We sell practice aids to music teachers, schools and shops, and customers keep asking for a clockwork metronome that needs no battery.
We want our own: the traditional pyramid kind, wound by a key, with an audible beat and a bell for the first beat of the bar.

1. Volume is 2,000 a year. Works cost should stay under €75, packed.
2. It covers the customary 39 tempo marks from 40 to 208 beats a minute, each within 2% for the whole of a winding.
3. One winding lasts at least 30 minutes at 120 beats a minute.
4. The bell sounds on every 2nd, 3rd, 4th or 6th beat, or not at all. The player chooses without tools, and the choice stays put.
5. A child can wind it, with no more than 0.1 N m at the key. Somebody will force the key at the end, so it must survive 0.3 N m.
6. Closed, and measured over everything that sticks out, it fits in 150 x 150 mm and 260 mm of height.
7. It travels in a school bag, so nothing inside may swing about when it is shut.
8. It stands without rocking on a piano lid that is not quite flat, and takes 50 N from a hand on its top.
9. Beat and bell are heard by a player at an upright piano.
10. It lives in homes and classrooms, 10 to 30 °C and 30 to 70% humidity.
11. A repairer can take the clockwork out and put it back without marking the case, and can correct the slowest tempo without taking it out.
12. We are a small maker with a joinery, a varnish room, CNC lathes and mills, sheet cutting and bending, gear cutting and a hardening oven. Our regular suppliers do plating, die-casting, plastics moulding, springs, printing, clock parts and fasteners.

**Design reasoning**

**What the brief comes down to**

1. **Beats in a winding.** Thirty minutes at 120 is 3,600 beats.
2. **The slow end sets the pendulum.** At 40 a beat lasts 1.5 s. A simple pendulum would need 9.81 x (1.5/π)² = 2.2 m, and I have 260 mm.
3. **Loads.** The key sees 0.3 N m when forced, the top 50 N. Otherwise forces are tiny, so friction matters more than strength.

**A slow beat in a short case**

4. **Two weights, one on each side of the pivot.** A 35 g brass bob hangs 38.5 mm below the pivot, and an 8.85 g slider rides on the rod above. Without the slider the net moment is 1,202 g mm. At mark 40 the slider's centre is 124.5 mm up and takes away 1,102, which leaves 100 g mm to bring the pendulum back. The marks run from 28.1 mm (208) to 131.3 mm (40) above the pivot.
5. **The price of that balance** is sensitivity: a 1% error in the bob's moment shifts the slowest beat by about 7%. So the bob sits in slots. Moving it 0.7 mm either way gives ±25 g mm, and its socket screws are reached through a hatch in the bottom.
6. **Knife edge, not a plain front pivot.** The pendulum weighs about 0.5 N. In a 1.5 mm pivot hole friction would be 0.5 x 0.15 x 0.72 = 0.05 N mm, enough to hold it 3° off centre at mark 40. The staff therefore rocks on a hardened knife in a hard vee, close to the bob. Only its lightly loaded rear end has a plain pivot.

**A straight rod in a leaning case**

7. **The rod swings in front of the scale, with the door open.** Upright, its tip is 208 mm above the table and 36 mm in front of the case's centre, where the front face is only 16 mm out. It cannot stay upright behind a shut door. A pivot at the centre would put the swing between walls that close in toward the top.
8. **So the rod bends back to park.** It is 0.8 mm spring steel. An arched slit round the hub lets it flex from just above the bob, and its tip springs into a nest behind a brass catch. Parked, it lies along the scale, where the player sets the slider's top edge to a tick. Notches in the rod hold the setting. Bare ticks would have to be counted, up to 39 of them, so each carries its tempo. They stand left and right in turn, which leaves 2.0 mm from one to the next on the same side at the slow end: room for numbers 1.4 mm high. A number stands on its tick, where the slider set to it leaves it in sight of an eye square to the scale. The slider's edge is about 7.7 mm in front of the scale, so an eye level with it loses 7.7 x tan 12.5° = 1.7 mm above the tick, the whole number.

**Enough beats from one gear pair**

9. **Twelve escape teeth.** Each tooth gives two beats, so a turn is 24 beats, which 2, 3, 4 and 6 all divide.
10. **One stage of 126 to 12 teeth.** A second stage would give longer running, but adds an arbor, a wheel and a pinion to a €75 product. With 18 useful turns of the spring I get 18 x 10.5 x 24 = 4,536 beats, so one stage is enough.
11. **The spring** is a bought strip, 3.5 x 0.12 x 2,400 mm, estimated at 14 N mm wound and 9 N mm after 18 turns.
12. **Escapement.** Two blades on the staff, 4.4 mm apart and on opposite sides, catch the teeth in turn. Both are cut from one roller, so their spacing cannot be assembled wrongly.

**Four bell rhythms without more gears**

13. **Cams on the escape arbor.** Saw-toothed cams with 12, 8, 6 and 4 teeth strike every 2nd, 3rd, 4th and 6th beat. A separate counting train would need its own arbor. One steady pin times all four cams to the escape wheel.
14. **Hammer and bell move together.** One slide carries both from cam to cam in 3.5 mm steps, so the hammer meets the bell at the same spot each time. With the knob pushed home it misses all the cams. A leaf spring drops into five notches.

**A case that sounds and comes apart**

15. **Mahogany boards, 6 mm thick,** make a hollow box. A moulded shell would need a large tool for 2,000 a year; boards need only saws and routers. The clockwork is screwed under a 9 mm plywood shelf glued into both sides, which carries the beat into the walls.
16. **The clockwork hangs from the shelf alone.** The key has 0.5 mm of air all round in the wall, so the wood can move.
17. **The bottom unscrews.** The clockwork is wider than the 65 mm hatch. Two slats come off their battens, and the 75 mm frame plate passes the 82 mm between the battens. Key and selector stem go in afterwards from outside.
18. **Three feet** cannot rock, but alone they put the tipping line only 20 mm from the centre. The case weighs about 6.6 N, so some 2 N on the knob, 74 mm up, would tip it off a piano lid, and the knob may need as much. Two more feet, 0.5 mm shorter, therefore stand under the rear corners, just clear of the lid. They catch the case when it has leaned 0.7° and move the line out to 45 mm, where tipping takes 6.6 x 45/74 = 4 N.

**How the pieces are made**

- Case boards: sawn, routed, varnished. Inside corners suit a 3 mm cutter.
- Frame plate, brackets and cock: 2 mm brass sheet, cut and bent at 2 mm radius, pivot holes drilled after bending. Slots in the feet set the beat and end play.
- Escape wheel and cams: cut from brass sheet, sharing one keyed hole.
- Barrel and escape arbor: turned and hobbed, with room for the hob to run out.
- Staff and pallet: turned and milled from case-hardening steel, hardened, then ground.
- Rod and leaf springs: cut from spring steel. The hammer's coil spring is wound from 0.25 mm wire.
- Slider: milled brass. A die-casting tool is hard to justify at this volume.
- Scale: ABS sheet, ticks and numbers engraved with a 0.2 mm cutter and filled with black paint.
- Bell: spun from 0.8 mm brass sheet.
- Bought: mainspring, piano hinge, screws, nuts, washers, pins and rivets.

**Order of assembly**

1. Pin the scale to its board. Glue shelf, board, head block, sides, back, front, cap and battens.
2. Press the hook into the barrel, add arbor and mainspring, press in the cover.
3. Stack wheel, spacers and cams on their arbor, insert the steady pin, tighten the nut.
4. Set both arbors between the brackets; add ratchet, click and springs.
5. Rivet the slider round the rod; add bob, staff and pallet.
6. Fit pendulum, selector with bell and hammer, detent and train to the frame plate. Oil it, even the beat, check tempos.
7. Put the clockwork in from below, the rod through the shelf's opening, and screw it up.
8. Fit catch, selector plate, stem with knob, and key.
9. Fit slats, feet (the two short ones at the rear corners), cover, latches, door and hook.

**Check against the brief**

1. Cost: not costed; parts, work and packing are still to be priced against the €75. The single gear stage, sheet frame, board case and bought spring and hinge serve it.
2. Tempo: all 39 marks are there, each with its number. The 2% is to be tested. I expect it to hold with oiled blades; dry and fully wound, mark 40 may run 6% slow, and with very little friction marks 40 to 60 may run 4 to 9% fast. Either would miss, so a heavier bob and slider, which the drive disturbs less, must be worked out before release.
3. Running time: met on the estimated spring, 4,536 beats against 3,600, or nearly 38 minutes at 120; with the bell on it is to be tested.
4. Bell: met for the five places. That the choice stays put isn't shown. Holding force is to be tested; I expect about 2 N to push in, which is light. A stiffer detent must stay below the 4 N that tip the case.
5. Winding: 14 N mm plus friction against 100 allowed, met on the estimated spring. Forced to 0.3 N m, a gear tooth sees 300/18.9 = 16 N and a pallet blade 300/10.5/16.8 = 1.7 N. The 2 mm wide brass tooth bears about 16/(2 x 0.3 x 0.3) = 89 MPa, and even soft C360 yields only at some 125; the hardened blade bears far less. The spring's inner tab, which may see 300/4 = 75 N, is to be tested.
6. Size: met. 229 mm high, 116 mm deep, and 133 mm wide with the key ring swung straight out, against 260, 150 and 150.
7. Travel: the tip is held in its nest; to be tested in a bag.
8. Standing: no rocking as long as the lid rises less than 0.5 mm under the short feet; to be tested on uneven lids. With all 50 N on the middle rear foot its slat sees 50 x 92/4 = 1,150 N mm, or 11 MPa, where mahogany breaks at about 70; met.
9. Loudness: to be tested.
10. Climate: to be tested. The solid sides swell across the grain and the plywood glued into them hardly does; that strain is to be worked out first. Nothing is sealed against dust.
11. Repair: met by the slats and the hatch: the 75 mm plate passes 82 mm, and the bob's ±25 g mm on 100 shifts mark 40 by some 12%.
12. Making: spinning and grinding are on neither list in the brief, so the supplier of clock parts must be asked for bell, staff and pallet.

Where a lid rises more than 0.5 mm under one of the short feet, the case can rock on it. How uneven a lid to allow for must be asked, as it sets the gap. Their gap on an uneven lid, and a push on the knob with no hand on the case, are to be tested.

Whether the numbers stay readable at the slow end, where the ticks crowd to 1 mm apart, is to be tested. So is setting the slider by eye: seen level, its edge seems to stand 1.7 mm too high, which is one to two marks there and misses the 2%. The edge that is read must move closer to the scale.

Trade-offs, of which I accept the last two:
- The bell takes much of the drive late in a winding; a dry movement may then stop short of 30 minutes. This stays open, and calls for a stronger mainspring or a softer hammer spring.
- The resting hammer stands only about 1 mm off the bell.
- The parked slider clears scale and door by an estimated half millimetre; its room over the scale's lower nail, whose head is 0.6 mm high, is to be tested.

design.py (build123d, millimetres) builds the pieces and their assembly, and ends with product, the parts list, where each made piece names the folder of its shop programs. Its other words: bodies: what moves as one, the first standing still; joins: how the copies of a body hold; joints: a tree, each at 0 in the pose drawn; after: joints that move first; flexible: thin and springy; stops: copies that meet at the end of a range; couples: gears, screws, belts and cables; followers: pushed along until they touch; springs: their two ends; order: each copy with the way it comes from, and how far; show: about six seconds of the product at work; set: formed after fitting; bends: pressed aside as the other moves; in_place: wound, tied or threaded where it sits; limbs: a latch, tab or flap that bends as part of its piece; yearly: how many are made in a year; spec: the ratings, loads, sizes and flows of such a product. Part 1 of 2:

FILE: design.py
from math import acos, cos, degrees, pi, radians, sin, sqrt, tan

from build123d import *


# Case. The door faces -x, key and knob stand out toward -y. A depth is measured square to an outer face.
LEAN, BASE, PLINTH, EASE_R, CORNER_R = 12.5, 60, 58, 60, 1.2
FOOT, SILL, TOP, EAVE, APEX, CAP_LIP, CAP_R = 11, 89, 214, 219, 229, 216, 1.5
WALL, DOOR_T, PAPER_T, PAPER_R, DOOR_GAP, DOOR_OPEN = 6, 5.7, 0.2, 0.6, 0.5, 194
SHELF_Z, SHELF_T, SHELF_HALF, OPENING_X, OPENING_HALF = 78.5, 9, 39.9, -26, 21
RELIEF_X, RELIEF_HALF = 38.5, 21  # room for the slider behind the sill
RECESS_X, RECESS_Z, RECESS_W = 41.3, 74, 14  # room for the main plate's flange
SLAT_T, SLAT_X, SLAT_HALF, LATCH_AT = 6, 32.5, 54.5, (38, 20)
BATTEN_Y, BATTEN_H, BATTEN_HALF, SLAT_SCREW_X, SLAT_SCREW_Y = 41, 10, 48, 39.5, 46  # the slats unscrew to let the movement out
FOOT_D, FOOT_FLAT, FOOT_X, FOOT_Y, PEG_D, PEG_L, PEG_PLAY = 13, 0.3, 49, 45, 4, 4, 0.03
CORNER_GAP = 0.5  # the feet under the rear corners end so far above the lid, and catch the case when it is pushed
BOARD_DEPTH, BOARD_T, GROOVE_DEPTH, BOARD_EDGE, BLOCK_Z = 16.5, 4, 3.5, 3.9, 206.5  # the scale lies clear of the slider at the foot of the bowed, parked rod; behind the scale
FIT, PILOT, PILOT_DEEP, PIN_PILOT, CUTTER_R = 0.1, 1.1, 5.2, 0.75, 1.5  # play of wooden joints, pilots for screws and pins, inside corners
SIN, COS, TAN = sin(radians(LEAN)), cos(radians(LEAN)), tan(radians(LEAN))

# Fittings
HINGE_Z, HINGE_L, LEAF_W, LEAF_T, KNUCKLE_D, KNUCKLES = 151, 90, 6.6, 0.7, 2.2, 10
HINGE_DEPTH, HINGE_OUT, HINGE_HOLE, HINGE_PITCH, MORTISE_L = 5.75, 0.6, 3.7, 26, HINGE_L + 3
CATCH_Z, CATCH_H, CATCH_T, CATCH_DEPTH, CATCH_SCREWS = 201.3, 12.2, 1.2, 8.4, [(-5.7, 9.3), (5.7, 9.3)]
GATE_W, GATE_H, NEST_X, NEST_Y, NEST_W, NEST_DEEP = 4.4, 4.7, 4, 3.6, 2.6, 0.4  # the rod's tip passes the gate and springs into a nest behind a prong
HOOK_Z, HOOK_DEPTH, HOOK_REACH, HOOK_T, HOOK_HANG = 121, 12.2, 9.3, 1, 6
SCALE_Z, SCALE_L, SCALE_W, SCALE_T, SCALE_PINS = 84.6, 121.5, 15, 0.8, (12.5, 63.5)
TICK_L, TICK_W, TICK_DEEP = 5, 0.2, 0.3
DIGIT_BAR, DIGIT_PITCH, DIGIT_UP = 0.6, 1.1, 0.4  # a stroke between its corners, digit to digit, and the lowest stroke above the tick
DIGITS = [("02", "0123"), ("", "13"), ("012", "03"), ("012", "13"), ("1", "123"), ("012", "12"), ("012", "012"), ("2", "13"), ("012", "0123"), ("012", "123")]  # flat strokes from the foot up; upright ones left and right, the lower pair first
RULES = [side * (SCALE_W / 2 - TICK_L) for side in (-1, 1)]  # the two long lines that the ticks start from
ROSE_D, ROSE_T, ROSE_PINS = 24, 0.8, [(0, 7.4), (0, -7.4)]
KEY_X, KEY_Z, KEY_D, KEY_HOLE, KEY_BALL_D, KEY_BALL, KEY_TURN = 3, 50, 7, 8, 7.6, 60, 45
KEY_THREAD, KEY_BORE, KEY_MOUTH = 7.5, 9.5, 5.2
RING_WIRE, RING_R, RING_CORNER, RING_BEND, RING_GAP, RING_HOLE = 1.6, 7.8, 4, 60, 0.4, 2.1
KNOB_Y, KNOB_D, KNOB_L, KNOB_RIM, COLLAR_D, COLLAR_L, KNOB_SLOT = -63.5, 12.5, 10, 2, 8, 2.6, 2.4
KNURL_D, KNURL_END, KNURL_RIBS, KNURL_DEEP = 10, 3.8, 60, 0.15

# Frame of the movement
SHEET, BEND_R = 2, 2
PLATE_Z = SHELF_Z - SHEET
UNDER = PLATE_Z - SHEET  # underside of all that lies against the main plate
PLATE_FRONT, PLATE_BACK, PLATE_HALF, WINDOW_HALF = -35.3, 33, 37.5, 8.45
FLANGE_X, FLANGE_HALF, WINDOW_X, PLATE_SCREW_D = PLATE_FRONT - BEND_R - SHEET, 13, -25, 2.5
PLATE_SCREWS = [(x, y) for x in (-31, 27) for y in (-33, 33)]
KEY_BRACKET_Y, FAR_BRACKET_Y, BRACKET_X, BRACKET_Z, BRACKET_FOOT = -16, 26.5, (-26, 7.5), 44, 12
BRACKET_SCREWS = {side: [(x, y + side * (BRACKET_FOOT - 3.5)) for x in (-19, -4)] for side, y in ((-1, KEY_BRACKET_Y), (1, FAR_BRACKET_Y))}
COCK_X, COCK_W, COCK_SCREWS = -13, 7, [(-4, 0), (2, 0)]
PIVOT_HOLE, PIVOT_L, PLAY, END_PLAY, M2_CLEAR = 1.5, 2.2, 0.06, 0.1, 2.2
ADJUST = 0.8  # length of the slots in the feet: the key bracket sets the beat, far bracket and cock the end play
NUT_H, WASHER_H, WAVE_H = 3.2, 0.5, 0.4  # M4 x 0.5 nut; DIN 137 washers as fitted, on metal screws and on wood screws
BUSH_D, BUSH_L, BUSH_FLANGE_D, BUSH_FLANGE = 3, SHEET + 2 * END_PLAY, 6, 0.8

# Train. Places along an arbor are measured from the escape wheel toward the key.
MODULE, WHEEL_TEETH, PINION_TEETH, SHIFT, BACKLASH = 0.3, 126, 12, 0.3, 0.04
WHEEL_R, PINION_R = MODULE * (WHEEL_TEETH / 2 + 1 - SHIFT), MODULE * (PINION_TEETH / 2 + 1)  # the pinion's tips are shortened by its shift
ESCAPE_X = KEY_X - MODULE * (WHEEL_TEETH + PINION_TEETH) / 2
DRUM_D, DRUM_BORE, COVER_D, DRUM_Z, ROOM_Z, WHEEL_Z, WHEEL_T = 35, 31, 32, 7, 8.5, 12.5, 2
JOURNAL_D, CORE_D, FAR_PIVOT_D, KEY_PIVOT_D, ARBOR_END = 6, 8, 3, 5, 29
MAINSPRING_T, MAINSPRING_W, MAINSPRING_COILS, HOOK_SLOT = 0.12, 3.5, 40, 1.5  # 14 N mm when wound, 9 after 18 turns of 252 beats
SPRING_Z, STUD_D, STUD_NECK, STUD_GAP, STUD_HEAD, STUD_HEAD_D, STUD_FLANGE_D = (ROOM_Z + WHEEL_Z) / 2, 2, 1.2, 0.5, 0.4, 1.7, 3  # the barrel's hook
RATCHET_TEETH, RATCHET_R, RATCHET_ROOT, CLICK_AT = 12, 7, 5.9, (-11, 7)
RATCHET_Z = SHEET + 2 * END_PLAY - KEY_BRACKET_Y
KEY_START = RATCHET_Z + SHEET + NUT_H  # winding screws the key tight against the ratchet's nut
LEAF_SPRING_T, LEAF_PRELOAD, CLICK_PRELOAD, CLICK_SPRING_SCREWS = 0.8, 0.6, 0.3, [(-25.5, 13), (-25.5, 18.5)]
END_SPRING_T, END_PRELOAD, END_SPRING_SCREWS = 0.4, 0.3, [(-2.5, 12), (-2.5, 17.5)]  # 0.2 N keeps the escape arbor against the key bracket
ESCAPE_TEETH, ESCAPE_R, ESCAPE_ROOT, ESCAPE_T = 12, 16.8, 14.6, 0.8
BEAT = 180 / ESCAPE_TEETH  # degrees of the escape wheel
SEAT_D, SEAT_FLAT, NECK_D, PINION_Z, SPACER_D, SPACER_BORE, SPACER_L = 4, 1.5, 2.9, 11.5, 6, 4.1, 2
ESCAPE_NEAR, ESCAPE_FAR, ESCAPE_TIP = -KEY_BRACKET_Y, 3 * END_PLAY - FAR_BRACKET_Y, -FAR_BRACKET_Y - SHEET - END_PRELOAD  # its shoulders and its sprung tip
PINION_END, SHOULDER_D = ESCAPE_NEAR - 0.4, 2.4
PALLET_D, PALLET_T, PALLET_BORE, PALLET_FLOOR, PALLET_PIN = 7, 1, 2, 1.6, 1  # blades, knife, pivots and cams are oiled with clock oil
BLADE_EDGE, LIP_W, LIP = 0.08, 0.5, 0.32  # impulse from 4.5 degrees before to 8 after the middle
PALLET_STEP = round(2 * ESCAPE_R * sin(radians(BEAT / 2)), 1)  # half a tooth pitch
PALLET_L = PALLET_STEP + PALLET_T

# Pendulum. Places along the rod are measured from the staff, with the rod upright.
ROD_X, STAFF_Z, PARKED, SWING = -36, 69, 1.7, 28
KNIFE_R, KNIFE_HALF, KNIFE_POINT, VEE_HALF, KEEPER_D = 1.5, 30, 0.4, 62, 3.4  # the staff rocks on a knife edge in a hard vee, its point on an end plate
SEAT_T, END_PLATE_T, SEAT_W, SEAT_DROP, SEAT_SCREWS = 1, 0.4, 14, 12, [(-3.5, -9), (3.5, -9)]
ROD_T, ROD_W, ROD_WIDE, ROD_TIP, ROD_TAIL, LOW_STOP, HIGH_STOP = 0.8, 4, 6, 139, 45, 13, 132
STOP_W, STOP_L, TIP_W = 4.8, 1.5, 2
HUB_R, SLIT, SLIT_L, LEG_W = 4.5, 0.6, 24, 1.4  # the rod bows from the bob up, and so parks clear of the door
FLEX_AT, FLEX_R = 11.3, 10  # the parked rod's bow is drawn as one bend
NOTCH_DEEP, NOTCH_ANGLE = 0.12, 120
BOB_D, BOB_T, BOB_CHAMFER, BOB_AT, BOB_THREAD, BOB_SCREWS, BOB_ADJUST = 24.6, 9, 2, 38.5, 5.5, (-4, 4), 1.4  # shifted in its slots to set the slowest tempo, with a hex key through the hatch
SLIDER_TOP, SLIDER_FOOT, SLIDER_H, SLIDER_BACK, SLIDER_STEP, SLIDER_CHEEK, CHEEK_H = 16.5, 11, 15, 4.2, 0.9, 1.8, 10
GROOVE_W, SLIDER_HOLE, SLIDER_BEVEL = ROD_W + 0.2, 1.45, 1.4  # the back is bevelled, and the rivets' heads are sunk as deep
SLIDER_RIVETS, SLIDER_SPRING_T, TONGUE_RISE, TONGUE_CURL = [(-3.6, -12.5), (3.6, -12.5)], 0.3, 4, 60  # the rivets leave a wall beside the groove
MOMENT, INERTIA = 1202, 78250  # g mm below the staff and g mm2 about it, without the slider
SLIDER_G, SLIDER_DROP, SLIDER_INERTIA, AMPLITUDE = 8.85, 6.8, 300, 19  # its mass, its centre below its top edge, g mm2; degrees of swing
DRAG = 4.3  # the escapement slows the beat by the share (DRAG / tempo) squared
TEMPOS = [*range(40, 60, 2), *range(60, 72, 3), *range(72, 120, 4), *range(120, 144, 6), *range(144, 209, 8)]
SET_TEMPO = 144

# Bell work
BELL_BEATS, CAM_T, CAM_R, CAM_LIFT, CAM_PHASE = (6, 4, 3, 2), 1.5, 10, 1, 98  # the hammer drops 5 degrees before the wheel locks
STEADY_R, STEADY_D, STEADY_L, STEADY_PLAY, STEADY_HOLE = 6, 2, 20, 0.2, 1.98  # one pin times all cams to the escape wheel
TAIL_LAND, TAIL_BEVEL = 0.5, 35  # the hammer's tail rides up sideways on to any cam
CAM_PITCH = CAM_T + SPACER_L
CAM_Y = ESCAPE_T / 2 + 3 * SPACER_L  # near face of the first cam
HAMMER_Y, TRAVEL = CAM_Y + CAM_T / 2, len(BELL_BEATS) * CAM_PITCH
SELECTOR_X, STEM_W, STEM_T, STEM_SCREWS, SLIDE_W, SLIDE_Y, GUIDE_Y = 13, 6, 1.5, (-28.5, -34), 9, (-37, 23.5), (-8, 19)
SLIDE_Z = UNDER - END_PLAY
SELECTOR_Z = SLIDE_Z - STEM_T / 2
DETENT_Y, DETENT_R, DETENT_DEEP, DETENT_SCREWS = -4, 1.2, 0.35, [(23, -27), (28.5, -27)]
HAMMER_X, HAMMER_Z, HAMMER_SPRING_X, HAMMER_SEAT, HAMMER_WIRE, WIRE_HOLE, WIRE_ROOT = -6, 65, -7.5, 1.5, 0.4, 0.5, 6.5
HEAD_X, HEAD_D, HEAD_L, HEAD_HOLE = 26, 4, 6, 2.3
COIL_D, COIL_WIRE, COIL_TURNS, COIL_FREE, COIL_POCKET = 3, 0.25, 20, 10.4, 0.8
COIL_L = SLIDE_Z + COIL_POCKET - HAMMER_Z - HAMMER_SEAT
BELL_X, BELL_Z, BELL_T, BELL_HOLE = 35.5, 48, 0.8, M2_CLEAR
BELL_ARM_X = BELL_X + WASHER_H
PLATE_THREADS = [*BRACKET_SCREWS[-1], *BRACKET_SCREWS[1], *COCK_SCREWS, *DETENT_SCREWS, *[(SELECTOR_X, y) for y in GUIDE_Y]]


def half(z, depth=0):
    """Half the case's width at height z, at a depth under its faces."""
    return BASE - (z - FOOT) * TAN - depth / COS


def slope(z, depth=0):
    """How far up a wall height z lies, at a depth under its face."""
    return (z - FOOT + depth * SIN) / COS


def polar(r, angle):
    return r * cos(radians(angle)), r * sin(radians(angle))


def mark(tempo):
    """Where the slider's top edge stands for a tempo: rate^2 = g (S - m r) / (I + m r^2)."""
    length = 9810 / (pi * tempo / 60 * (1 + radians(AMPLITUDE) ** 2 / 16 + (DRAG / tempo) ** 2)) ** 2
    rest = (length * MOMENT - INERTIA - SLIDER_INERTIA) / SLIDER_G
    return round(sqrt(length**2 / 4 + rest) - length / 2 + SLIDER_DROP, 2)


# A panel has its outer face on z = 0 and y up the slope. ELEVATION and SECTION are the case's upright planes, seen from a panel.
FACE = Pos(0, -BASE, FOOT) * Rot(90 - LEAN, 0, 0)
KEY_FACE, BACK_FACE, HINGE_FACE, FRONT_FACE = (Rot(0, 0, turn) * FACE for turn in (0, 90, 180, 270))
ELEVATION, SECTION = (Plane(FACE.inverse() * plane.location) for plane in (Plane.XZ, Plane.YZ))
HINGE = Plane((-half(HINGE_Z, HINGE_DEPTH), half(HINGE_Z, -HINGE_OUT), HINGE_Z), x_dir=(-COS, 0, SIN), z_dir=(TAN, -TAN, 1)).location
HINGE_HOLES = [HINGE * Pos(0, HINGE_HOLE, k * HINGE_PITCH / 2) for k in range(-3, 4)]
WALL_SCREWS = [at * Pos(HINGE_DEPTH - WALL, 0, 0) * Rot(0, 90, 0) for at in HINGE_HOLES[::2]]
DOOR_SCREWS = [at * Pos(HINGE_DEPTH - DOOR_T, 0, 0) * Rot(0, -90, 0) for at in HINGE_HOLES]
DOOR_MORTISE = FRONT_FACE.inverse() * HINGE * Pos(HINGE_DEPTH - DOOR_T + LEAF_T, 0, 0) * Rot(0, -90, 0)
DOOR_TOP = slope(TOP, WALL) - DOOR_GAP
PAPER_CORNERS = [(side * (half(z) - 0.5), slope(z, DOOR_T)) for side, z in ((-1, SILL + 1), (1, SILL + 1), (1, TOP - 1), (-1, TOP - 1))]
CATCH = Pos(0, slope(CATCH_Z, CATCH_DEPTH), -CATCH_DEPTH)
SCALE = Pos(0, slope(SCALE_Z, BOARD_DEPTH), -BOARD_DEPTH)
ROSE = Pos(SELECTOR_X, slope(SELECTOR_Z, -ROSE_T / 2), 0)
HOOK = Pos(-half(HOOK_Z, HOOK_DEPTH), slope(HOOK_Z), 0)
LATCH_PIN = KEY_FACE * HOOK * Rot(0, 0, -LEAN) * Pos(-HOOK_REACH, 0, HOOK_T + 0.5)  # in the door's edge
FEET = [(-FOOT_X, -FOOT_Y), (-FOOT_X, FOOT_Y), (FOOT_X, 0)]
SLAT_SCREWS = [(x * SLAT_SCREW_X, y * SLAT_SCREW_Y) for x in (-1, 1) for y in (-1, 1)]
CROSS_PIN = Pos(0, 0, PALLET_L / 2) * Rot(90, 0, 0)
STUD = Pos(0, 0, SPRING_Z) * Rot(0, 90, 0)
FLEXED = Pos(0, 0, FLEX_AT) * Rot(0, LEAN, 0) * Pos(0, 0, -FLEX_AT)


def outline(bottom, top, depth=0):
    """The case seen from one side, at a depth under its faces; the outer faces ease to upright at the foot."""
    with BuildSketch() as shape:
        Polygon(*[(side * half(z, depth), z) for side, z in ((-1, bottom), (1, bottom), (1, top), (-1, top))], align=None)
        if half(bottom, depth) > PLINTH:
            Rectangle(2 * PLINTH, 2 * APEX, mode=Mode.INTERSECT)
            fillet(shape.vertices().group_by(Axis.Y)[1], EASE_R)
    return shape.sketch


def panel(bottom, top, edge=0, depth=0, thick=WALL, round_edges=False):
    """A leaning board between two heights, its long edges at the depth `edge` under the neighbouring faces."""
    with BuildPart() as board:
        with BuildSketch(SECTION):
            Polygon(*[(-half(z, d), z) for z, d in ((0, depth), (0, depth + thick), (APEX, depth + thick), (APEX, depth))], align=None)
            add(outline(bottom, top), mode=Mode.INTERSECT)
        extrude(amount=2 * BASE, both=True)
        with BuildSketch(ELEVATION):
            add(outline(bottom, top, edge))
        extrude(amount=2 * BASE, both=True, mode=Mode.INTERSECT)
        if round_edges:
            fillet([e for e in board.edges() if abs(e.center().X) > 5 and e.center().Z > -WALL / 2 and abs((e % 0.5).Y) > 0.9], CORNER_R)
    return board.part


def side_wall(front):
    """A side with housings for shelf, slats and scale board; front is the way its front edge faces along x."""
    with BuildPart() as side:
        add(panel(FOOT, TOP, WALL))
        with BuildSketch(SECTION):
            with Locations((0, SHELF_Z + SHELF_T / 2)):
                Rectangle(2 * SHELF_HALF, SHELF_T + FIT)
            with Locations((0, FOOT)):
                Rectangle(2 * SLAT_HALF, 2 * SLAT_T)
        extrude(amount=BASE, both=True, mode=Mode.SUBTRACT)
        near, far, low = BOARD_DEPTH - FIT / 2, BOARD_DEPTH + BOARD_T + FIT / 2, SHELF_Z + SHELF_T
        with BuildSketch(Plane.XY.offset(-GROOVE_DEPTH)):
            Polygon(*[(front * half(z, d), slope(z, GROOVE_DEPTH)) for z, d in ((low, near), (low, far), (EAVE, far), (EAVE, near))], align=None)
        extrude(amount=WALL, dir=-ELEVATION.z_dir, mode=Mode.SUBTRACT)
    return side.part


def make_key_side():
    with BuildPart() as side:
        add(side_wall(-1))
        with BuildSketch(ELEVATION):
            with Locations((KEY_X, KEY_Z)):
                Circle(KEY_HOLE / 2)
            with Locations((SELECTOR_X, SELECTOR_Z)):
                SlotCenterToCenter(STEM_W, 3)
        extrude(amount=BASE, mode=Mode.SUBTRACT)
        with Locations(HOOK):
            Hole(PILOT / 2, PILOT_DEEP)
        with Locations(*[ROSE * Pos(x, y) for x, y in ROSE_PINS]):
            Hole(PIN_PILOT / 2, 3)
    return side.part


def make_hinge_side():
    with BuildPart() as side:
        add(side_wall(1))
        with BuildSketch(ELEVATION), Locations((half(HINGE_Z, WALL + LEAF_T - CUTTER_R), HINGE_Z)):  # mortise for the hinge
            SlotCenterToCenter(MORTISE_L, 2 * CUTTER_R, rotation=90 + LEAN)
        extrude(amount=BASE, mode=Mode.SUBTRACT)
        with Locations(*[HINGE_FACE.inverse() * at for at in WALL_SCREWS]):
            CounterSinkHole(PILOT / 2, 1.6, 8.5, 90)
    return side.part


def make_back():
    return panel(FOOT, TOP, round_edges=True)


def make_front():
    with BuildPart() as front:
        add(panel(FOOT, SILL, round_edges=True))
        with BuildSketch(ELEVATION), Locations((0, SILL)):
            Rectangle(2 * RELIEF_HALF, 30)
        extrude(amount=RELIEF_X, mode=Mode.SUBTRACT)
        with BuildSketch(ELEVATION), Locations((0, RECESS_Z)):
            SlotOverall(2 * RELIEF_HALF, RECESS_W)
        extrude(amount=RECESS_X, mode=Mode.SUBTRACT)
    return front.part


def make_door():
    with BuildPart() as door:
        add(panel(SILL + DOOR_GAP, EAVE, thick=DOOR_T, round_edges=True))
        split(bisect_by=Plane.XZ.offset(-DOOR_TOP))
        with BuildSketch(Plane(DOOR_MORTISE)):
            RectangleRounded(HINGE_L + 2 * CUTTER_R, 2 * (LEAF_W + FIT), CUTTER_R)
        extrude(amount=WALL, mode=Mode.SUBTRACT)
        with Locations(*[FRONT_FACE.inverse() * at for at in DOOR_SCREWS]):
            CounterSinkHole(PILOT / 2, 1.6, 4.6, 90)
        with Locations(FRONT_FACE.inverse() * LATCH_PIN):
            Hole(PIN_PILOT / 2, 6)
    return door.part


def make_door_sheet():
    with BuildPart() as sheet:
        with BuildSketch():
            Polygon(*PAPER_CORNERS, align=None)
            fillet(vertices(), PAPER_R)
        extrude(amount=PAPER_T)
    return sheet.part

def make_cap():
    with BuildPart() as cap:
        for plane, mode in ((Plane.XZ, Mode.ADD), (Plane.YZ, Mode.INTERSECT)):
            with BuildSketch(plane):
                Polygon((-half(TOP), 0), (half(TOP), 0), (half(EAVE), EAVE - TOP), (0, APEX - TOP), (-half(EAVE), EAVE - TOP), align=None)
            extrude(amount=BASE, both=True, mode=mode)
        with BuildSketch(Plane.XZ):  # undercut over the door
            Polygon((-half(TOP, WALL), 0), (-half(CAP_LIP), CAP_LIP - TOP), (-half(TOP) - 1, CAP_LIP - TOP), (-half(TOP) - 1, 0), align=None)
        extrude(amount=BASE, both=True, mode=Mode.SUBTRACT)
        fillet(edges().filter_by_position(Axis.Z, EAVE - TOP - 0.1, APEX), CAP_R)
    return cap.part


def make_scale_board():
    return panel(SHELF_Z + SHELF_T, TOP, BOARD_EDGE, BOARD_DEPTH, BOARD_T)


def make_head_block():  # takes the catch's screws
    with BuildPart() as block:
        add(panel(BLOCK_Z, TOP, WALL, CATCH_DEPTH, BOARD_DEPTH - CATCH_DEPTH))
        with Locations(*[CATCH * Pos(x, y) for x, y in CATCH_SCREWS]):
            Hole(PILOT / 2, 5.3)
    return block.part


def make_shelf():
    with BuildPart() as shelf:
        with BuildSketch():
            Rectangle(2 * half(SHELF_Z + SHELF_T, WALL), 2 * (SHELF_HALF - FIT))
            with Locations((OPENING_X - 10, 0)):
                RectangleRounded(20, 2 * OPENING_HALF, 4, mode=Mode.SUBTRACT)
        extrude(amount=SHELF_T)
        with Locations(*PLATE_SCREWS):
            Hole(0.85, SHELF_T - 1)
        with Locations(*PLATE_THREADS):  # room for screw tips
            Hole(1.5, 2)
    return shelf.part

def slat(feet):
    with BuildPart() as bar:
        with BuildSketch(Plane.XZ):
            Polygon((SLAT_X, 0), (half(FOOT, WALL), 0), (half(FOOT + SLAT_T, WALL), SLAT_T), (SLAT_X, SLAT_T), align=None)
        extrude(amount=SLAT_HALF - FIT, both=True)
        with Locations(*[(FOOT_X, y) for y in feet]):
            Hole(PEG_D / 2, PEG_L + 0.3)
        with Locations(LATCH_AT):
            Hole(PILOT / 2, PILOT_DEEP)
        with Locations(*[upward(x, y, 0) for x, y in SLAT_SCREWS if x > 0]):
            CounterSinkHole(M2_CLEAR / 2, 2, counter_sink_angle=90)
    return bar.part


def batten_section():
    return [(BATTEN_Y, 0), *[(half(FOOT + SLAT_T + z, WALL), z) for z in (0, BATTEN_H)], (BATTEN_Y, BATTEN_H)]


def make_batten():  # takes the slats' screws
    with BuildPart() as batten:
        with BuildSketch(Plane.YZ):
            Polygon(*batten_section(), align=None)
        extrude(amount=BATTEN_HALF, both=True)
        with Locations(*[(x, y) for x, y in SLAT_SCREWS if y > 0]):
            Hole(0.7, 6.5)
    return batten.part


def make_front_slat():
    return slat((-FOOT_Y, FOOT_Y))


def make_rear_slat():
    return slat((-FOOT_Y, 0, FOOT_Y))


def make_bottom_cover():
    with BuildPart() as cover:
        with BuildSketch():
            Rectangle(2 * SLAT_X - 0.6, 2 * SLAT_HALF - 0.6)
        extrude(amount=SLAT_T)
    return cover.part


def make_foot(gap=0):
    with BuildPart() as foot:
        with BuildSketch(Plane.XZ):
            with Locations((0, FOOT_D / 2 - FOOT_FLAT)):
                Circle(FOOT_D / 2)
            with Locations((0, gap)):
                Rectangle(FOOT_D, FOOT - gap, align=Align.MIN, mode=Mode.INTERSECT)
            with Locations((0, FOOT)):
                Rectangle(PEG_D / 2 - PEG_PLAY, PEG_L, align=Align.MIN)
        revolve(axis=Axis.Z)
    return foot.part


def make_latch():
    with BuildPart() as latch:
        with BuildSketch():
            with Locations((-4, 0)):
                SlotCenterToCenter(8, 6)
            Circle(0.9, mode=Mode.SUBTRACT)
        extrude(amount=HOOK_T)
    return latch.part


def make_hook():
    with BuildPart() as hook:
        with BuildSketch():
            with BuildLine():
                Polyline((-1.1, -5.6), (-1, 0), (1, 0), (1.1, -HOOK_REACH + 2.2))
                ThreePointArc((1.1, -HOOK_REACH + 2.2), (-0.7, -HOOK_REACH + 0.6), (0.3, -HOOK_REACH - 0.9))
                RadiusArc((0.3, -HOOK_REACH - 0.9), (5, -HOOK_REACH - 0.3), -12)
                RadiusArc((5, -HOOK_REACH - 0.3), (5.2, -HOOK_REACH - 1.1), 0.5)
                ThreePointArc((5.2, -HOOK_REACH - 1.1), (2, -HOOK_REACH - 2.3), (-1, -HOOK_REACH - 2))
                ThreePointArc((-1, -HOOK_REACH - 2), (-2.8, -HOOK_REACH + 0.7), (-1.1, -5.6))
            make_face()
            Circle(2.8)
            Circle(0.9, mode=Mode.SUBTRACT)
        extrude(amount=HOOK_T)
    return hook.part


def catch_blank():
    with BuildPart() as blank:
        with BuildSketch():
            Polygon((-9.7, 0), (9.7, 0), (8, CATCH_H), (-8, CATCH_H), align=None)
            Rectangle(GATE_W, 2 * GATE_H, mode=Mode.SUBTRACT)
            fillet(vertices(), 0.3)
            with Locations((0, CATCH_H)):
                SlotOverall(5.4, 2.4, rotation=90, mode=Mode.SUBTRACT)
        extrude(amount=CATCH_T)
    return blank.part


def make_catch():
    with BuildPart() as catch:
        add(catch_blank())
        with BuildSketch(), Locations((-NEST_X, 0), (NEST_X, 0)):
            SlotCenterToCenter(2 * NEST_Y, NEST_W, rotation=90)
        extrude(amount=NEST_DEEP, mode=Mode.SUBTRACT)
        with Locations(*[(x, y, CATCH_T) for x, y in CATCH_SCREWS]):
            CounterSinkHole(0.9, 1.6, counter_sink_angle=90)
    return catch.part


def scale_ticks():
    """Middles of the tempo ticks, to left and right in turn, level with the slider's top edge: the tempo is set while the rod is parked along the scale."""
    start = (FRONT_FACE * SCALE).inverse() * Pos(ROD_X, 0, STAFF_Z + FLEX_AT)
    return [((-1) ** (k + 1) * (SCALE_W - TICK_L) / 2, start.position.Y + mark(tempo) - FLEX_AT) for k, tempo in enumerate(TEMPOS)]


def number_strokes():
    """Middles of the flat and of the upright strokes of all numbers; each number stands on its tick."""
    flat, upright = [], []
    for tempo, (x, y) in zip(TEMPOS, scale_ticks()):
        digits = str(tempo)
        for k, digit in enumerate(digits):
            middle, (level, standing) = x + (k - (len(digits) - 1) / 2) * DIGIT_PITCH, DIGITS[int(digit)]
            flat += [(middle, y + DIGIT_UP + int(n) * DIGIT_BAR) for n in level]
            upright += [(middle + (int(n) % 2 - 0.5) * DIGIT_BAR, y + DIGIT_UP + (int(n) // 2 + 0.5) * DIGIT_BAR) for n in standing]
    return flat, upright


def make_scale():
    with BuildPart() as scale:
        with BuildSketch():
            Rectangle(SCALE_W, SCALE_L, align=(Align.CENTER, Align.MIN))
            with Locations(*[(0, y) for y in SCALE_PINS]):
                Circle(0.55, mode=Mode.SUBTRACT)
        extrude(amount=SCALE_T)
        with BuildSketch(Plane.XY.offset(SCALE_T)):
            with Locations(*scale_ticks()):
                Rectangle(TICK_L, TICK_W)
            with Locations(*[(x, SCALE_L / 2) for x in RULES]):
                Rectangle(TICK_W, SCALE_L)
        with BuildSketch(Plane.XY.offset(SCALE_T)):
            for strokes, width, height in zip(number_strokes(), (DIGIT_BAR + TICK_W, TICK_W), (TICK_W, DIGIT_BAR + TICK_W)):
                with Locations(*strokes):
                    Rectangle(width, height)
        extrude(amount=-TICK_DEEP, mode=Mode.SUBTRACT)
    return scale.part


def make_selector_plate():
    with BuildPart() as rose:
        with BuildSketch():
            Circle(ROSE_D / 2)
            Rectangle(STEM_W + 0.8, STEM_T + 1, mode=Mode.SUBTRACT)
            with Locations(*ROSE_PINS):
                Circle(0.55, mode=Mode.SUBTRACT)
        extrude(amount=ROSE_T)
    return rose.part


def bend_down(x, y, z, heading, width):
    """A quarter bend in the frame's sheet, which leaves a flat whose underside is at z along a heading."""
    with BuildPart() as bend:
        with BuildSketch(Plane.YZ), Locations((0, SHEET / 2)):
            Rectangle(width, SHEET)
        revolve(axis=Axis((0, 0, -BEND_R), (0, 1, 0)), revolution_arc=90)
    return Pos(x, y, z) * Rot(0, 0, heading) * bend.part


def seat_plate(top, thick):
    """A plate on the main plate's flange, its origin on the staff's axis."""
    with BuildPart() as plate:
        with BuildSketch():
            with Locations((0, top)):
                RectangleRounded(SEAT_W, top + SEAT_DROP, 2, align=(Align.CENTER, Align.MAX))
            with Locations(*SEAT_SCREWS):
                Circle(M2_CLEAR / 2, mode=Mode.SUBTRACT)
        extrude(amount=thick)
    return plate.part


def make_knife_seat(stock=0):
    with BuildPart() as seat:
        add(seat_plate(1, SEAT_T))
        with BuildSketch(), Locations((0, stock)):
            Polygon((0, 0), polar(4, 90 - VEE_HALF), polar(4, 90 + VEE_HALF), align=None)
        extrude(amount=SEAT_T, mode=Mode.SUBTRACT)
    return seat.part


def make_end_plate():
    return seat_plate(0.8, END_PLATE_T)


def make_main_plate():
    drop = PLATE_Z - STAFF_Z
    with BuildPart() as plate:
        with BuildSketch():
            with Locations((PLATE_FRONT, 0)):
                Rectangle(PLATE_BACK - PLATE_FRONT, 2 * PLATE_HALF, align=(Align.MIN, Align.CENTER))
            fillet(vertices(), 2)
            with Locations((SELECTOR_X, (sum(STEM_SCREWS) + TRAVEL) / 2)):  # room for the tips of the stem's screws
                SlotCenterToCenter(STEM_SCREWS[0] - STEM_SCREWS[1] + TRAVEL, 3, rotation=90, mode=Mode.SUBTRACT)
        extrude(amount=SHEET)
        add(bend_down(PLATE_FRONT, 0, 0, 180, 2 * FLANGE_HALF))
        with BuildSketch(Plane.YZ.offset(FLANGE_X)):  # carries the knife's seat
            with Locations((0, -BEND_R)):
                Rectangle(2 * FLANGE_HALF, drop + SEAT_DROP + 0.5 - BEND_R, align=(Align.CENTER, Align.MAX))
            fillet(vertices().group_by(Axis.Y)[0], 2)
            with Locations((0, -drop)):
                Circle(KEEPER_D / 2, mode=Mode.SUBTRACT)  # keeps the knife in its vee
                with Locations(*SEAT_SCREWS):
                    Circle(1, mode=Mode.SUBTRACT)  # M2
        extrude(amount=SHEET)
        with Locations((WINDOW_X, 0, 0)):  # window whose ends stop the swing
            Box(20, 2 * WINDOW_HALF, 5, align=(Align.MAX, Align.CENTER, Align.CENTER), mode=Mode.SUBTRACT)
        with Locations(*PLATE_THREADS):
            Hole(1)  # M2
        with Locations(*[upward(x, y, 0) for x, y in PLATE_SCREWS]):
            CounterSinkHole(PLATE_SCREW_D / 2 + 0.1, PLATE_SCREW_D, counter_sink_angle=90)
    return plate.part


def bracket(side, y, holes):
    """An arbor bracket with its inner face at y and its foot turned outward; holes are (x, z, d) from the winding arbor."""
    middle, width = sum(BRACKET_X) / 2, BRACKET_X[1] - BRACKET_X[0]
    with BuildPart() as angle:
        with BuildSketch(Plane.XZ.offset(-y)):
            with Locations((middle, BRACKET_Z - UNDER)):
                Rectangle(width, UNDER - BEND_R - BRACKET_Z, align=(Align.CENTER, Align.MIN))
            fillet(vertices().group_by(Axis.Y)[0], 4)
            for x, z, d in [(ESCAPE_X - KEY_X, 0, PIVOT_HOLE), *holes]:
                with Locations((KEY_X + x, KEY_Z + z - UNDER)):
                    Circle(d / 2, mode=Mode.SUBTRACT)
        extrude(amount=-side * SHEET)
        add(bend_down(middle, y + side * (SHEET + BEND_R), 0, -90 * side, width))
        with BuildSketch():
            with Locations((middle, y + side * (SHEET + BEND_R + BRACKET_FOOT) / 2)):
                Rectangle(width, BRACKET_FOOT - SHEET - BEND_R)
            fillet(vertices().group_by(Axis.Y)[-(side > 0)], 2)
            with Locations(*BRACKET_SCREWS[side]):
                SlotCenterToCenter(ADJUST, M2_CLEAR, rotation=90, mode=Mode.SUBTRACT)
        extrude(amount=SHEET)
    return angle.part


def make_key_bracket():
    return bracket(-1, KEY_BRACKET_Y, [(0, 0, KEY_PIVOT_D), *[(x, z, 2) for x, z in (CLICK_AT, *CLICK_SPRING_SCREWS)]])


def make_far_bracket():
    return bracket(1, FAR_BRACKET_Y, [(0, 0, FAR_PIVOT_D), *[(x, z, 2) for x, z in END_SPRING_SCREWS]])


def make_staff_cock():
    with BuildPart() as cock:
        with BuildSketch():
            with Locations((COCK_X + SHEET + BEND_R, 0)):
                Rectangle(14.5, COCK_W, align=(Align.MIN, Align.CENTER))
            fillet(vertices().group_by(Axis.X)[-1], 2)
            with Locations(*COCK_SCREWS):
                SlotCenterToCenter(ADJUST, M2_CLEAR, mode=Mode.SUBTRACT)
        extrude(amount=SHEET)
        add(bend_down(COCK_X + SHEET + BEND_R, 0, 0, 180, COCK_W))
        with BuildSketch(Plane.YZ.offset(COCK_X)):
            with Locations((0, -BEND_R)):
                Rectangle(COCK_W, UNDER - STAFF_Z, align=(Align.CENTER, Align.MAX))
            fillet(vertices().group_by(Axis.Y)[0], 1)
            with Locations((0, STAFF_Z - UNDER)):
                Circle(PIVOT_HOLE / 2, mode=Mode.SUBTRACT)
        extrude(amount=SHEET)
    return cock.part


def turned(start, *steps, bore=0):
    """A stepped shaft along z: each step is a diameter and where it ends."""
    with BuildPart() as shaft:
        with BuildSketch(Plane.XZ):
            for d, end in steps:
                with Locations((bore / 2, start)):
                    Rectangle((d - bore) / 2, end - start, align=Align.MIN)
                start = end
        revolve(axis=Axis.Z)
    return shaft.part


def gear(teeth, shift, tip):
    """Involute teeth of 20 degrees, the first one on +x."""
    pitch, angle = MODULE * teeth / 2, radians(20)
    base, root = pitch * cos(angle), pitch + MODULE * (shift - 1.25)

    def spread(r):
        roll = acos(min(base / r, 1))
        return degrees((pi / 2 + 2 * shift * tan(angle) - BACKLASH / MODULE) / teeth + tan(angle) - angle - tan(roll) + roll)

    low = max(root, base)
    with BuildLine() as tooth:
        for side in (-1, 1):
            ThreePointArc(*[polar(r, side * spread(r)) for r in (low, (low + tip) / 2, tip)])
            if low > root:
                Line(polar(root, side * spread(low)), polar(low, side * spread(low)))
        Line(polar(tip, -spread(tip)), polar(tip, spread(tip)))
        Line(polar(root, spread(low)), polar(root, 360 / teeth - spread(low)))
    return Face(Wire([edge.rotate(Axis.Z, 360 * k / teeth) for k in range(teeth) for edge in tooth.edges()]))


def toothed(teeth, *corners):
    """A wheel's outline from one tooth's corners, each a radius and an angle."""
    with BuildSketch() as wheel:
        Polygon(*[polar(r, angle + 360 * k / teeth) for k in range(teeth) for r, angle in corners], align=None)
    return wheel.sketch


def keyhole():
    """The hole that keys a wheel to the flat of a 4 mm seat."""
    with BuildSketch() as hole:
        Circle(SEAT_D / 2 + 0.05)
        with Locations((SEAT_FLAT + 0.05, 0)):
            Rectangle(SEAT_D, SEAT_D, align=(Align.MIN, Align.CENTER), mode=Mode.SUBTRACT)
    return hole.sketch


def make_winding_arbor():  # the ratchet's seat ends in an M4 x 0.5 thread for nut and key
    with BuildPart() as arbor:
        add(turned(-FAR_BRACKET_Y - SHEET - 0.3, (FAR_PIVOT_D - PLAY, END_PLAY - FAR_BRACKET_Y), (JOURNAL_D - PLAY, ROOM_Z + END_PLAY), (CORE_D, WHEEL_Z - END_PLAY),
                   (JOURNAL_D - PLAY, -KEY_BRACKET_Y - END_PLAY), (KEY_PIVOT_D - PLAY, RATCHET_Z), (SEAT_D, ARBOR_END)))
        chamfer(edges().group_by(Axis.Z)[-1], 0.4)
        with Locations((SEAT_FLAT, 0, RATCHET_Z)):
            Box(2, SEAT_D, 20, align=(Align.MIN, Align.CENTER, Align.MIN), mode=Mode.SUBTRACT)
        with Locations((JOURNAL_D / 2, 0, WHEEL_Z)):  # takes the mainspring's inner tab
            Box(2, HOOK_SLOT, 20, align=(Align.MIN, Align.CENTER, Align.CENTER), mode=Mode.SUBTRACT)
    return arbor.part


def make_barrel():
    with BuildPart() as barrel:
        with BuildSketch(Plane.XY.offset(WHEEL_Z)):
            add(gear(WHEEL_TEETH, -SHIFT, WHEEL_R))
            Circle(JOURNAL_D / 2, mode=Mode.SUBTRACT)
        extrude(amount=WHEEL_T)
        add(turned(DRUM_Z, (DRUM_D, WHEEL_Z), bore=DRUM_BORE))
        add(turned(DRUM_Z, (COVER_D, ROOM_Z)), mode=Mode.SUBTRACT)
        with Locations(STUD * Pos(0, 0, DRUM_D / 2)):
            Hole(STUD_D / 2, 4)
    return barrel.part


def make_barrel_hook():  # pressed through the drum from outside; the mainspring's eye hangs behind its head
    neck = DRUM_BORE / 2 - STUD_GAP
    return turned(neck - STUD_HEAD, (STUD_HEAD_D, neck), (STUD_NECK, DRUM_BORE / 2), (STUD_D + 0.02, DRUM_D / 2), (STUD_FLANGE_D, DRUM_D / 2 + 0.5))


def make_barrel_cover():
    with BuildPart() as cover:
        add(turned(DRUM_Z, (COVER_D + 0.04, ROOM_Z), bore=JOURNAL_D))
        chamfer(edges().group_by(Axis.Z)[-1].sort_by(SortBy.RADIUS)[-1], 0.3)
    return cover.part


def make_mainspring():  # half wound
    inner, outer = CORE_D / 2 + 0.05, DRUM_BORE / 2 - MAINSPRING_T - 0.05
    last = outer - STUD_GAP - STUD_HEAD - 0.1  # the coil that passes the hook's head
    rise = (last - inner) / MAINSPRING_COILS / 2
    with BuildPart() as spring:
        with BuildSketch():
            with BuildLine():
                for t in (0, MAINSPRING_T):
                    for k in range(2 * MAINSPRING_COILS):
                        CenterArc((k % 2 * rise, 0), inner + t + k * rise, 180 * (k % 2), 180)
                    CenterArc(((last - outer) / 2, 0), (last + outer) / 2 + t, 0, 180)
                    CenterArc((0, 0), outer + t, 180, 192)
                for r, angle in ((inner, 0), (outer, 12)):
                    Line(polar(r, angle), polar(r + MAINSPRING_T, angle))
            make_face()
            with Locations((inner + MAINSPRING_T - 0.55, 0)):  # inner tab, held in the arbor by the coils over it
                Rectangle(1.1, MAINSPRING_T)
        extrude(amount=MAINSPRING_W / 2, both=True)
        with BuildSketch(Plane.YZ.offset(DRUM_BORE / 2)):  # keyhole eye
            SlotCenterPoint((-1, 0), (0, 0), STUD_NECK + 0.06)
            with Locations((-2, 0)):
                Circle(STUD_D / 2)
        extrude(amount=-STUD_GAP - 0.2, mode=Mode.SUBTRACT)
    return spring.part


def make_ratchet():
    with BuildPart() as ratchet:
        with BuildSketch():
            add(toothed(RATCHET_TEETH, (RATCHET_R, -3), (RATCHET_R, 0), (RATCHET_ROOT, 0)))
            add(keyhole(), mode=Mode.SUBTRACT)
        extrude(amount=SHEET)
    return ratchet.part


def make_click():
    x, y = -CLICK_AT[0] - 0.04, RATCHET_ROOT - CLICK_AT[1] + 0.02
    with BuildPart() as click:
        with BuildSketch():
            Polygon((0, -1.5), (x - 4, y + 0.9), (x, y), (x, y + 1.6), (x - 3, 2), (0, 2), align=None)
            Circle(3.2)
            Circle(BUSH_D / 2, mode=Mode.SUBTRACT)
        extrude(amount=SHEET)
    return click.part


def leaf_spring(screws, root, nose, nose_r, width, thick=LEAF_SPRING_T):
    """A flat spring: a pad for two screws, a slender arm and a round nose."""
    with BuildPart() as spring:
        with BuildSketch():
            middle = (Vector(screws[0]) + Vector(screws[1])) / 2
            SlotCenterPoint(middle, screws[0], 6)
            SlotCenterPoint((Vector(root) + Vector(nose)) / 2, nose, width)
            with Locations(nose):
                Circle(nose_r)
            offset(amount=1)  # out and back, which rounds the arm's roots
            offset(amount=-1)
            with Locations(*screws):
                Circle(M2_CLEAR / 2, mode=Mode.SUBTRACT)
        extrude(amount=thick)
    return spring.part


def make_click_spring():  # drawn unbent, its nose in the click's back by the preload
    nose = CLICK_AT[0] + 5.5, CLICK_AT[1] + 3.5 - CLICK_PRELOAD
    return leaf_spring(CLICK_SPRING_SCREWS, (CLICK_SPRING_SCREWS[0][0] + 2, 14), nose, 1.5, 0.5)

def make_end_spring():  # drawn unbent, the escape arbor's tip in its nose by the preload
    return leaf_spring(END_SPRING_SCREWS, END_SPRING_SCREWS[0], (ESCAPE_X - KEY_X, 0), 1.5, 1.5, END_SPRING_T)


def make_detent():  # drawn unbent, its nose in a notch of the slide by the preload
    x = SELECTOR_X + SLIDE_W / 2 + DETENT_R - DETENT_DEEP - LEAF_PRELOAD
    return leaf_spring(DETENT_SCREWS, (DETENT_SCREWS[0][0] - 1.5, DETENT_SCREWS[0][1] + 1.5), (x, DETENT_Y), DETENT_R, 0.9)


def make_bush():  # shoulder for an M2 screw
    return turned(0, (BUSH_D - PLAY, BUSH_L), (BUSH_FLANGE_D, BUSH_L + BUSH_FLANGE), bore=2.1)


STACK_END = -CAM_Y - TRAVEL + SPACER_L
THREAD_L = WASHER_H + NUT_H + 0.5  # beyond what a nut clamps


def make_escape_arbor():  # the seat ends in an M4 x 0.5 thread
    with BuildPart() as arbor:
        add(turned(ESCAPE_TIP, (PIVOT_HOLE - PLAY, ESCAPE_FAR), (3, STACK_END - THREAD_L), (SEAT_D, ESCAPE_T / 2), (SPACER_D, 2), (NECK_D, PINION_END),
                   (SHOULDER_D, ESCAPE_NEAR), (PIVOT_HOLE - PLAY, ESCAPE_NEAR + PIVOT_L)))
        with BuildSketch(Plane.XY.offset(PINION_Z)):
            add(gear(PINION_TEETH, SHIFT, PINION_R), rotation=180 / PINION_TEETH)
        extrude(amount=PINION_END - PINION_Z)
        with Locations((SEAT_FLAT, 0, ESCAPE_T / 2)):
            Box(2, SEAT_D, 30, align=(Align.MIN, Align.CENTER, Align.MAX), mode=Mode.SUBTRACT)
    return arbor.part


def make_escape_wheel():
    lock = 90 - BEAT / 2
    with BuildPart() as wheel:
        with BuildSketch():
            add(toothed(ESCAPE_TEETH, (ESCAPE_ROOT, lock - 8.5), (ESCAPE_R, lock - 2.2), (ESCAPE_R, lock), (ESCAPE_ROOT, lock - 2.5)))
            add(keyhole(), mode=Mode.SUBTRACT)
            with PolarLocations(8.8, 4, 45):
                Circle(3.7, mode=Mode.SUBTRACT)
            with Locations((-STEADY_R, 0)):
                Circle((STEADY_D + STEADY_PLAY) / 2, mode=Mode.SUBTRACT)
        extrude(amount=ESCAPE_T)
    return wheel.part

def make_cam(beats, pin_hole=STEADY_D + STEADY_PLAY):
    """Saw teeth that lift the hammer over all the beats between two strokes, from just under its tail's place of rest."""
    pitch = beats * BEAT
    rise = (CAM_LIFT + 0.1) * pitch / (pitch - CAM_PHASE + 90)
    with BuildPart() as cam:
        with BuildSketch():
            with BuildLine():
                for k in range(round(360 / pitch)):
                    ramp = ThreePointArc(*[polar(CAM_R - u * rise, CAM_PHASE + (k + u) * pitch) for u in (0, 0.5, 1)])
                    Line(ramp @ 1, polar(CAM_R, CAM_PHASE + (k + 1) * pitch))
            make_face()
            add(keyhole(), mode=Mode.SUBTRACT)
            with Locations((-STEADY_R, 0)):
                Circle(pin_hole / 2, mode=Mode.SUBTRACT)
        extrude(amount=CAM_T)
    return cam.part


def make_two_beat_cam():  # the steady pin is pressed into this one
    return make_cam(2, STEADY_HOLE)


def make_spacer():
    return turned(0, (SPACER_D, SPACER_L), bore=SPACER_BORE)


PALLET_X = ESCAPE_X - ROD_X - PALLET_STEP / 2 - PALLET_T  # the staff's shoulder, from the rod
KNIFE_TIP, KNIFE_ROOT, STAFF_REAR = FLANGE_X - SEAT_T - ROD_X, FLANGE_X + SHEET + END_PLAY - ROD_X, COCK_X - END_PLAY - ROD_X


def staff_blank():
    with BuildPart() as blank:
        add(revolved((0, KNIFE_TIP), (KNIFE_R, KNIFE_TIP + KNIFE_POINT), (0, KNIFE_TIP + KNIFE_POINT)))
        add(turned(KNIFE_TIP + KNIFE_POINT, (2 * KNIFE_R, KNIFE_ROOT + 0.2), (6, -ROD_T / 2), (SEAT_D, ROD_T / 2 + THREAD_L), (3.2, PALLET_X),
                   (PALLET_BORE - 0.03, STAFF_REAR), (PIVOT_HOLE - PLAY, STAFF_REAR + PIVOT_L)))
    return blank.part


def make_staff():  # the rod's seat is threaded M4 x 0.5
    with BuildPart() as staff:
        add(staff_blank())
        with BuildSketch(Plane.XY.offset(KNIFE_ROOT)):
            Circle(2 * KNIFE_R)
            Polygon((0, 0), polar(10, 180 - KNIFE_HALF), polar(10, 180 + KNIFE_HALF), align=None, mode=Mode.SUBTRACT)
        extrude(amount=KNIFE_TIP - KNIFE_ROOT - 1, mode=Mode.SUBTRACT)
        with Locations((SEAT_FLAT, 0, -ROD_T / 2)):
            Box(2, SEAT_D, 20, align=(Align.MIN, Align.CENTER, Align.MIN), mode=Mode.SUBTRACT)
        with Locations(Pos(0, 0, PALLET_X) * CROSS_PIN):
            Hole(PALLET_PIN / 2)
    return staff.part


def pallet_blades(stock=0):
    """The corners (y, z) of the two blades, one to each side of the escape wheel; each locking face ends in an impulse lip."""
    corners = [(BLADE_EDGE, 0), (PALLET_D / 2, 0), (PALLET_D / 2, PALLET_T + stock), (BLADE_EDGE + LIP_W * (1 + stock / LIP), PALLET_T + stock), (BLADE_EDGE, PALLET_T - LIP)]
    return corners, [(-y, z + PALLET_STEP) for y, z in reversed(corners)]


def make_pallet():  # both blades are cut from one roller
    with BuildPart() as pallet:
        add(turned(0, (PALLET_D, PALLET_L), bore=PALLET_BORE))
        with BuildSketch(Plane.YZ.offset(PALLET_FLOOR)):
            Rectangle(PALLET_D, PALLET_L, align=(Align.CENTER, Align.MIN))
            for corners in pallet_blades():
                Polygon(*corners, align=None, mode=Mode.SUBTRACT)
        extrude(amount=PALLET_D, mode=Mode.SUBTRACT)
        with Locations(CROSS_PIN):
            Hole(PALLET_PIN / 2)
    return pallet.part


def make_rod():
    reach = FLEX_R * tan(radians(LEAN / 2))
    with BuildPart() as rod:
        with BuildSketch(Plane.YZ.offset(-ROD_T / 2)):
            outer = HUB_R + SLIT + LEG_W
            SlotCenterPoint((0, (outer - ROD_TAIL) / 2), (0, 0), 2 * outer)
            Rectangle(ROD_WIDE, FLEX_AT - reach, align=(Align.CENTER, Align.MIN))
            with BuildLine():
                arch = CenterArc((0, 0), HUB_R + SLIT / 2, 0, 180)
                for end in (arch @ 0, arch @ 1):
                    PolarLine(end, SLIT_L, -90)
            trace(line_width=SLIT, mode=Mode.SUBTRACT)
            add(keyhole(), rotation=-90, mode=Mode.SUBTRACT)
            with Locations(*[(y, -BOB_AT) for y in BOB_SCREWS]):
                SlotCenterToCenter(BOB_ADJUST, M2_CLEAR, rotation=90, mode=Mode.SUBTRACT)
        extrude(amount=ROD_T)
        revolve(faces().sort_by(Axis.Z)[-1], Axis((FLEX_R, 0, FLEX_AT - reach), (0, 1, 0)), LEAN)
        with BuildSketch(Plane(FLEXED * Plane.YZ.offset(-ROD_T / 2).location)):
            for width, start, end in ((ROD_WIDE, FLEX_AT + reach, LOW_STOP), (ROD_W, LOW_STOP, HIGH_STOP), (STOP_W, HIGH_STOP, HIGH_STOP + STOP_L), (TIP_W, HIGH_STOP + STOP_L, ROD_TIP)):
                with Locations((0, start)):
                    Rectangle(width, end - start, align=(Align.CENTER, Align.MIN))
            fillet(vertices().group_by(Axis.Y)[-1], 0.8)
        extrude(amount=ROD_T)
        flank = NOTCH_DEEP * tan(radians(NOTCH_ANGLE / 2))
        with BuildSketch(Plane(FLEXED * Plane.XZ.location)), Locations(*[(-ROD_T / 2, mark(tempo)) for tempo in TEMPOS]):
            Polygon((0, -flank), (NOTCH_DEEP, 0), (0, flank), align=None)
        extrude(amount=ROD_W, both=True, mode=Mode.SUBTRACT)
    return rod.part


def make_bob():
    with BuildPart() as bob:
        add(turned(0, (BOB_D, BOB_T)))
        chamfer(edges().group_by(Axis.Z)[-1], BOB_CHAMFER)
        with Locations(*[upward(0, y, 0) for y in BOB_SCREWS]):
            Hole(1, BOB_THREAD)  # M2
            Hole(0.8)
    return bob.part


def slider_outline(corner=1.2):
    with BuildSketch() as shape:
        Polygon((-SLIDER_FOOT / 2, -SLIDER_H), (SLIDER_FOOT / 2, -SLIDER_H), (SLIDER_TOP / 2, 0), (-SLIDER_TOP / 2, 0), align=None)
        if corner:
            fillet(vertices(), corner)
    return shape.sketch


def make_slider():
    with BuildPart() as slider:
        extrude(Pos(0, 0, -SLIDER_BACK) * slider_outline(0), amount=SLIDER_BACK + SLIDER_CHEEK)
        chamfer(edges().group_by(Axis.Z)[0], SLIDER_BEVEL)
        extrude(Pos(0, 0, -SLIDER_BACK) * slider_outline(), amount=SLIDER_BACK + SLIDER_CHEEK, mode=Mode.INTERSECT)
        fillet(edges().group_by(Axis.Z)[-1], 1)
        with Locations((0, -CHEEK_H, SLIDER_STEP)):  # seat of the spring
            Box(SLIDER_TOP, SLIDER_H, 2, align=(Align.CENTER, Align.MAX, Align.MIN), mode=Mode.SUBTRACT)
        Box(GROOVE_W, 3 * SLIDER_H, 2, align=(Align.CENTER, Align.CENTER, Align.MIN), mode=Mode.SUBTRACT)
        with Locations(*[upward(x, y, -SLIDER_BACK) for x, y in SLIDER_RIVETS]):
            CounterBoreHole(SLIDER_HOLE / 2, 1.5, SLIDER_BEVEL)
    return slider.part


def make_slider_spring():  # its tip is drawn 0.3 into the rod, and is bent 0.25 further
    t, r = SLIDER_SPRING_T, 4.5 * SLIDER_SPRING_T
    with BuildPart() as spring:
        with BuildSketch():
            with Locations((0, -CHEEK_H - 0.1)):
                RectangleRounded(SLIDER_FOOT, SLIDER_H - CHEEK_H - 0.2, 1, align=(Align.CENTER, Align.MAX))
            with Locations(*SLIDER_RIVETS):
                Circle(SLIDER_HOLE / 2, mode=Mode.SUBTRACT)
        extrude(amount=t)
        with BuildSketch(Plane.YZ):
            with BuildLine() as tongue:
                root = JernArc((-CHEEK_H - 0.1, t / 2), (1, 0), r, TONGUE_RISE)
                arm = PolarLine(root @ 1, 8.6, TONGUE_RISE)
                curl = JernArc(arm @ 1, arm % 1, r, -TONGUE_CURL)
                PolarLine(curl @ 1, 0.6, TONGUE_RISE - TONGUE_CURL)
            trace(line_width=t)
        extrude(amount=ROD_W / 2 - 0.1, both=True)
    return spring.part


LUG_Y = HAMMER_Y - SHEET / 2 - END_PLAY  # face of the slide's lug that the hammer lies against
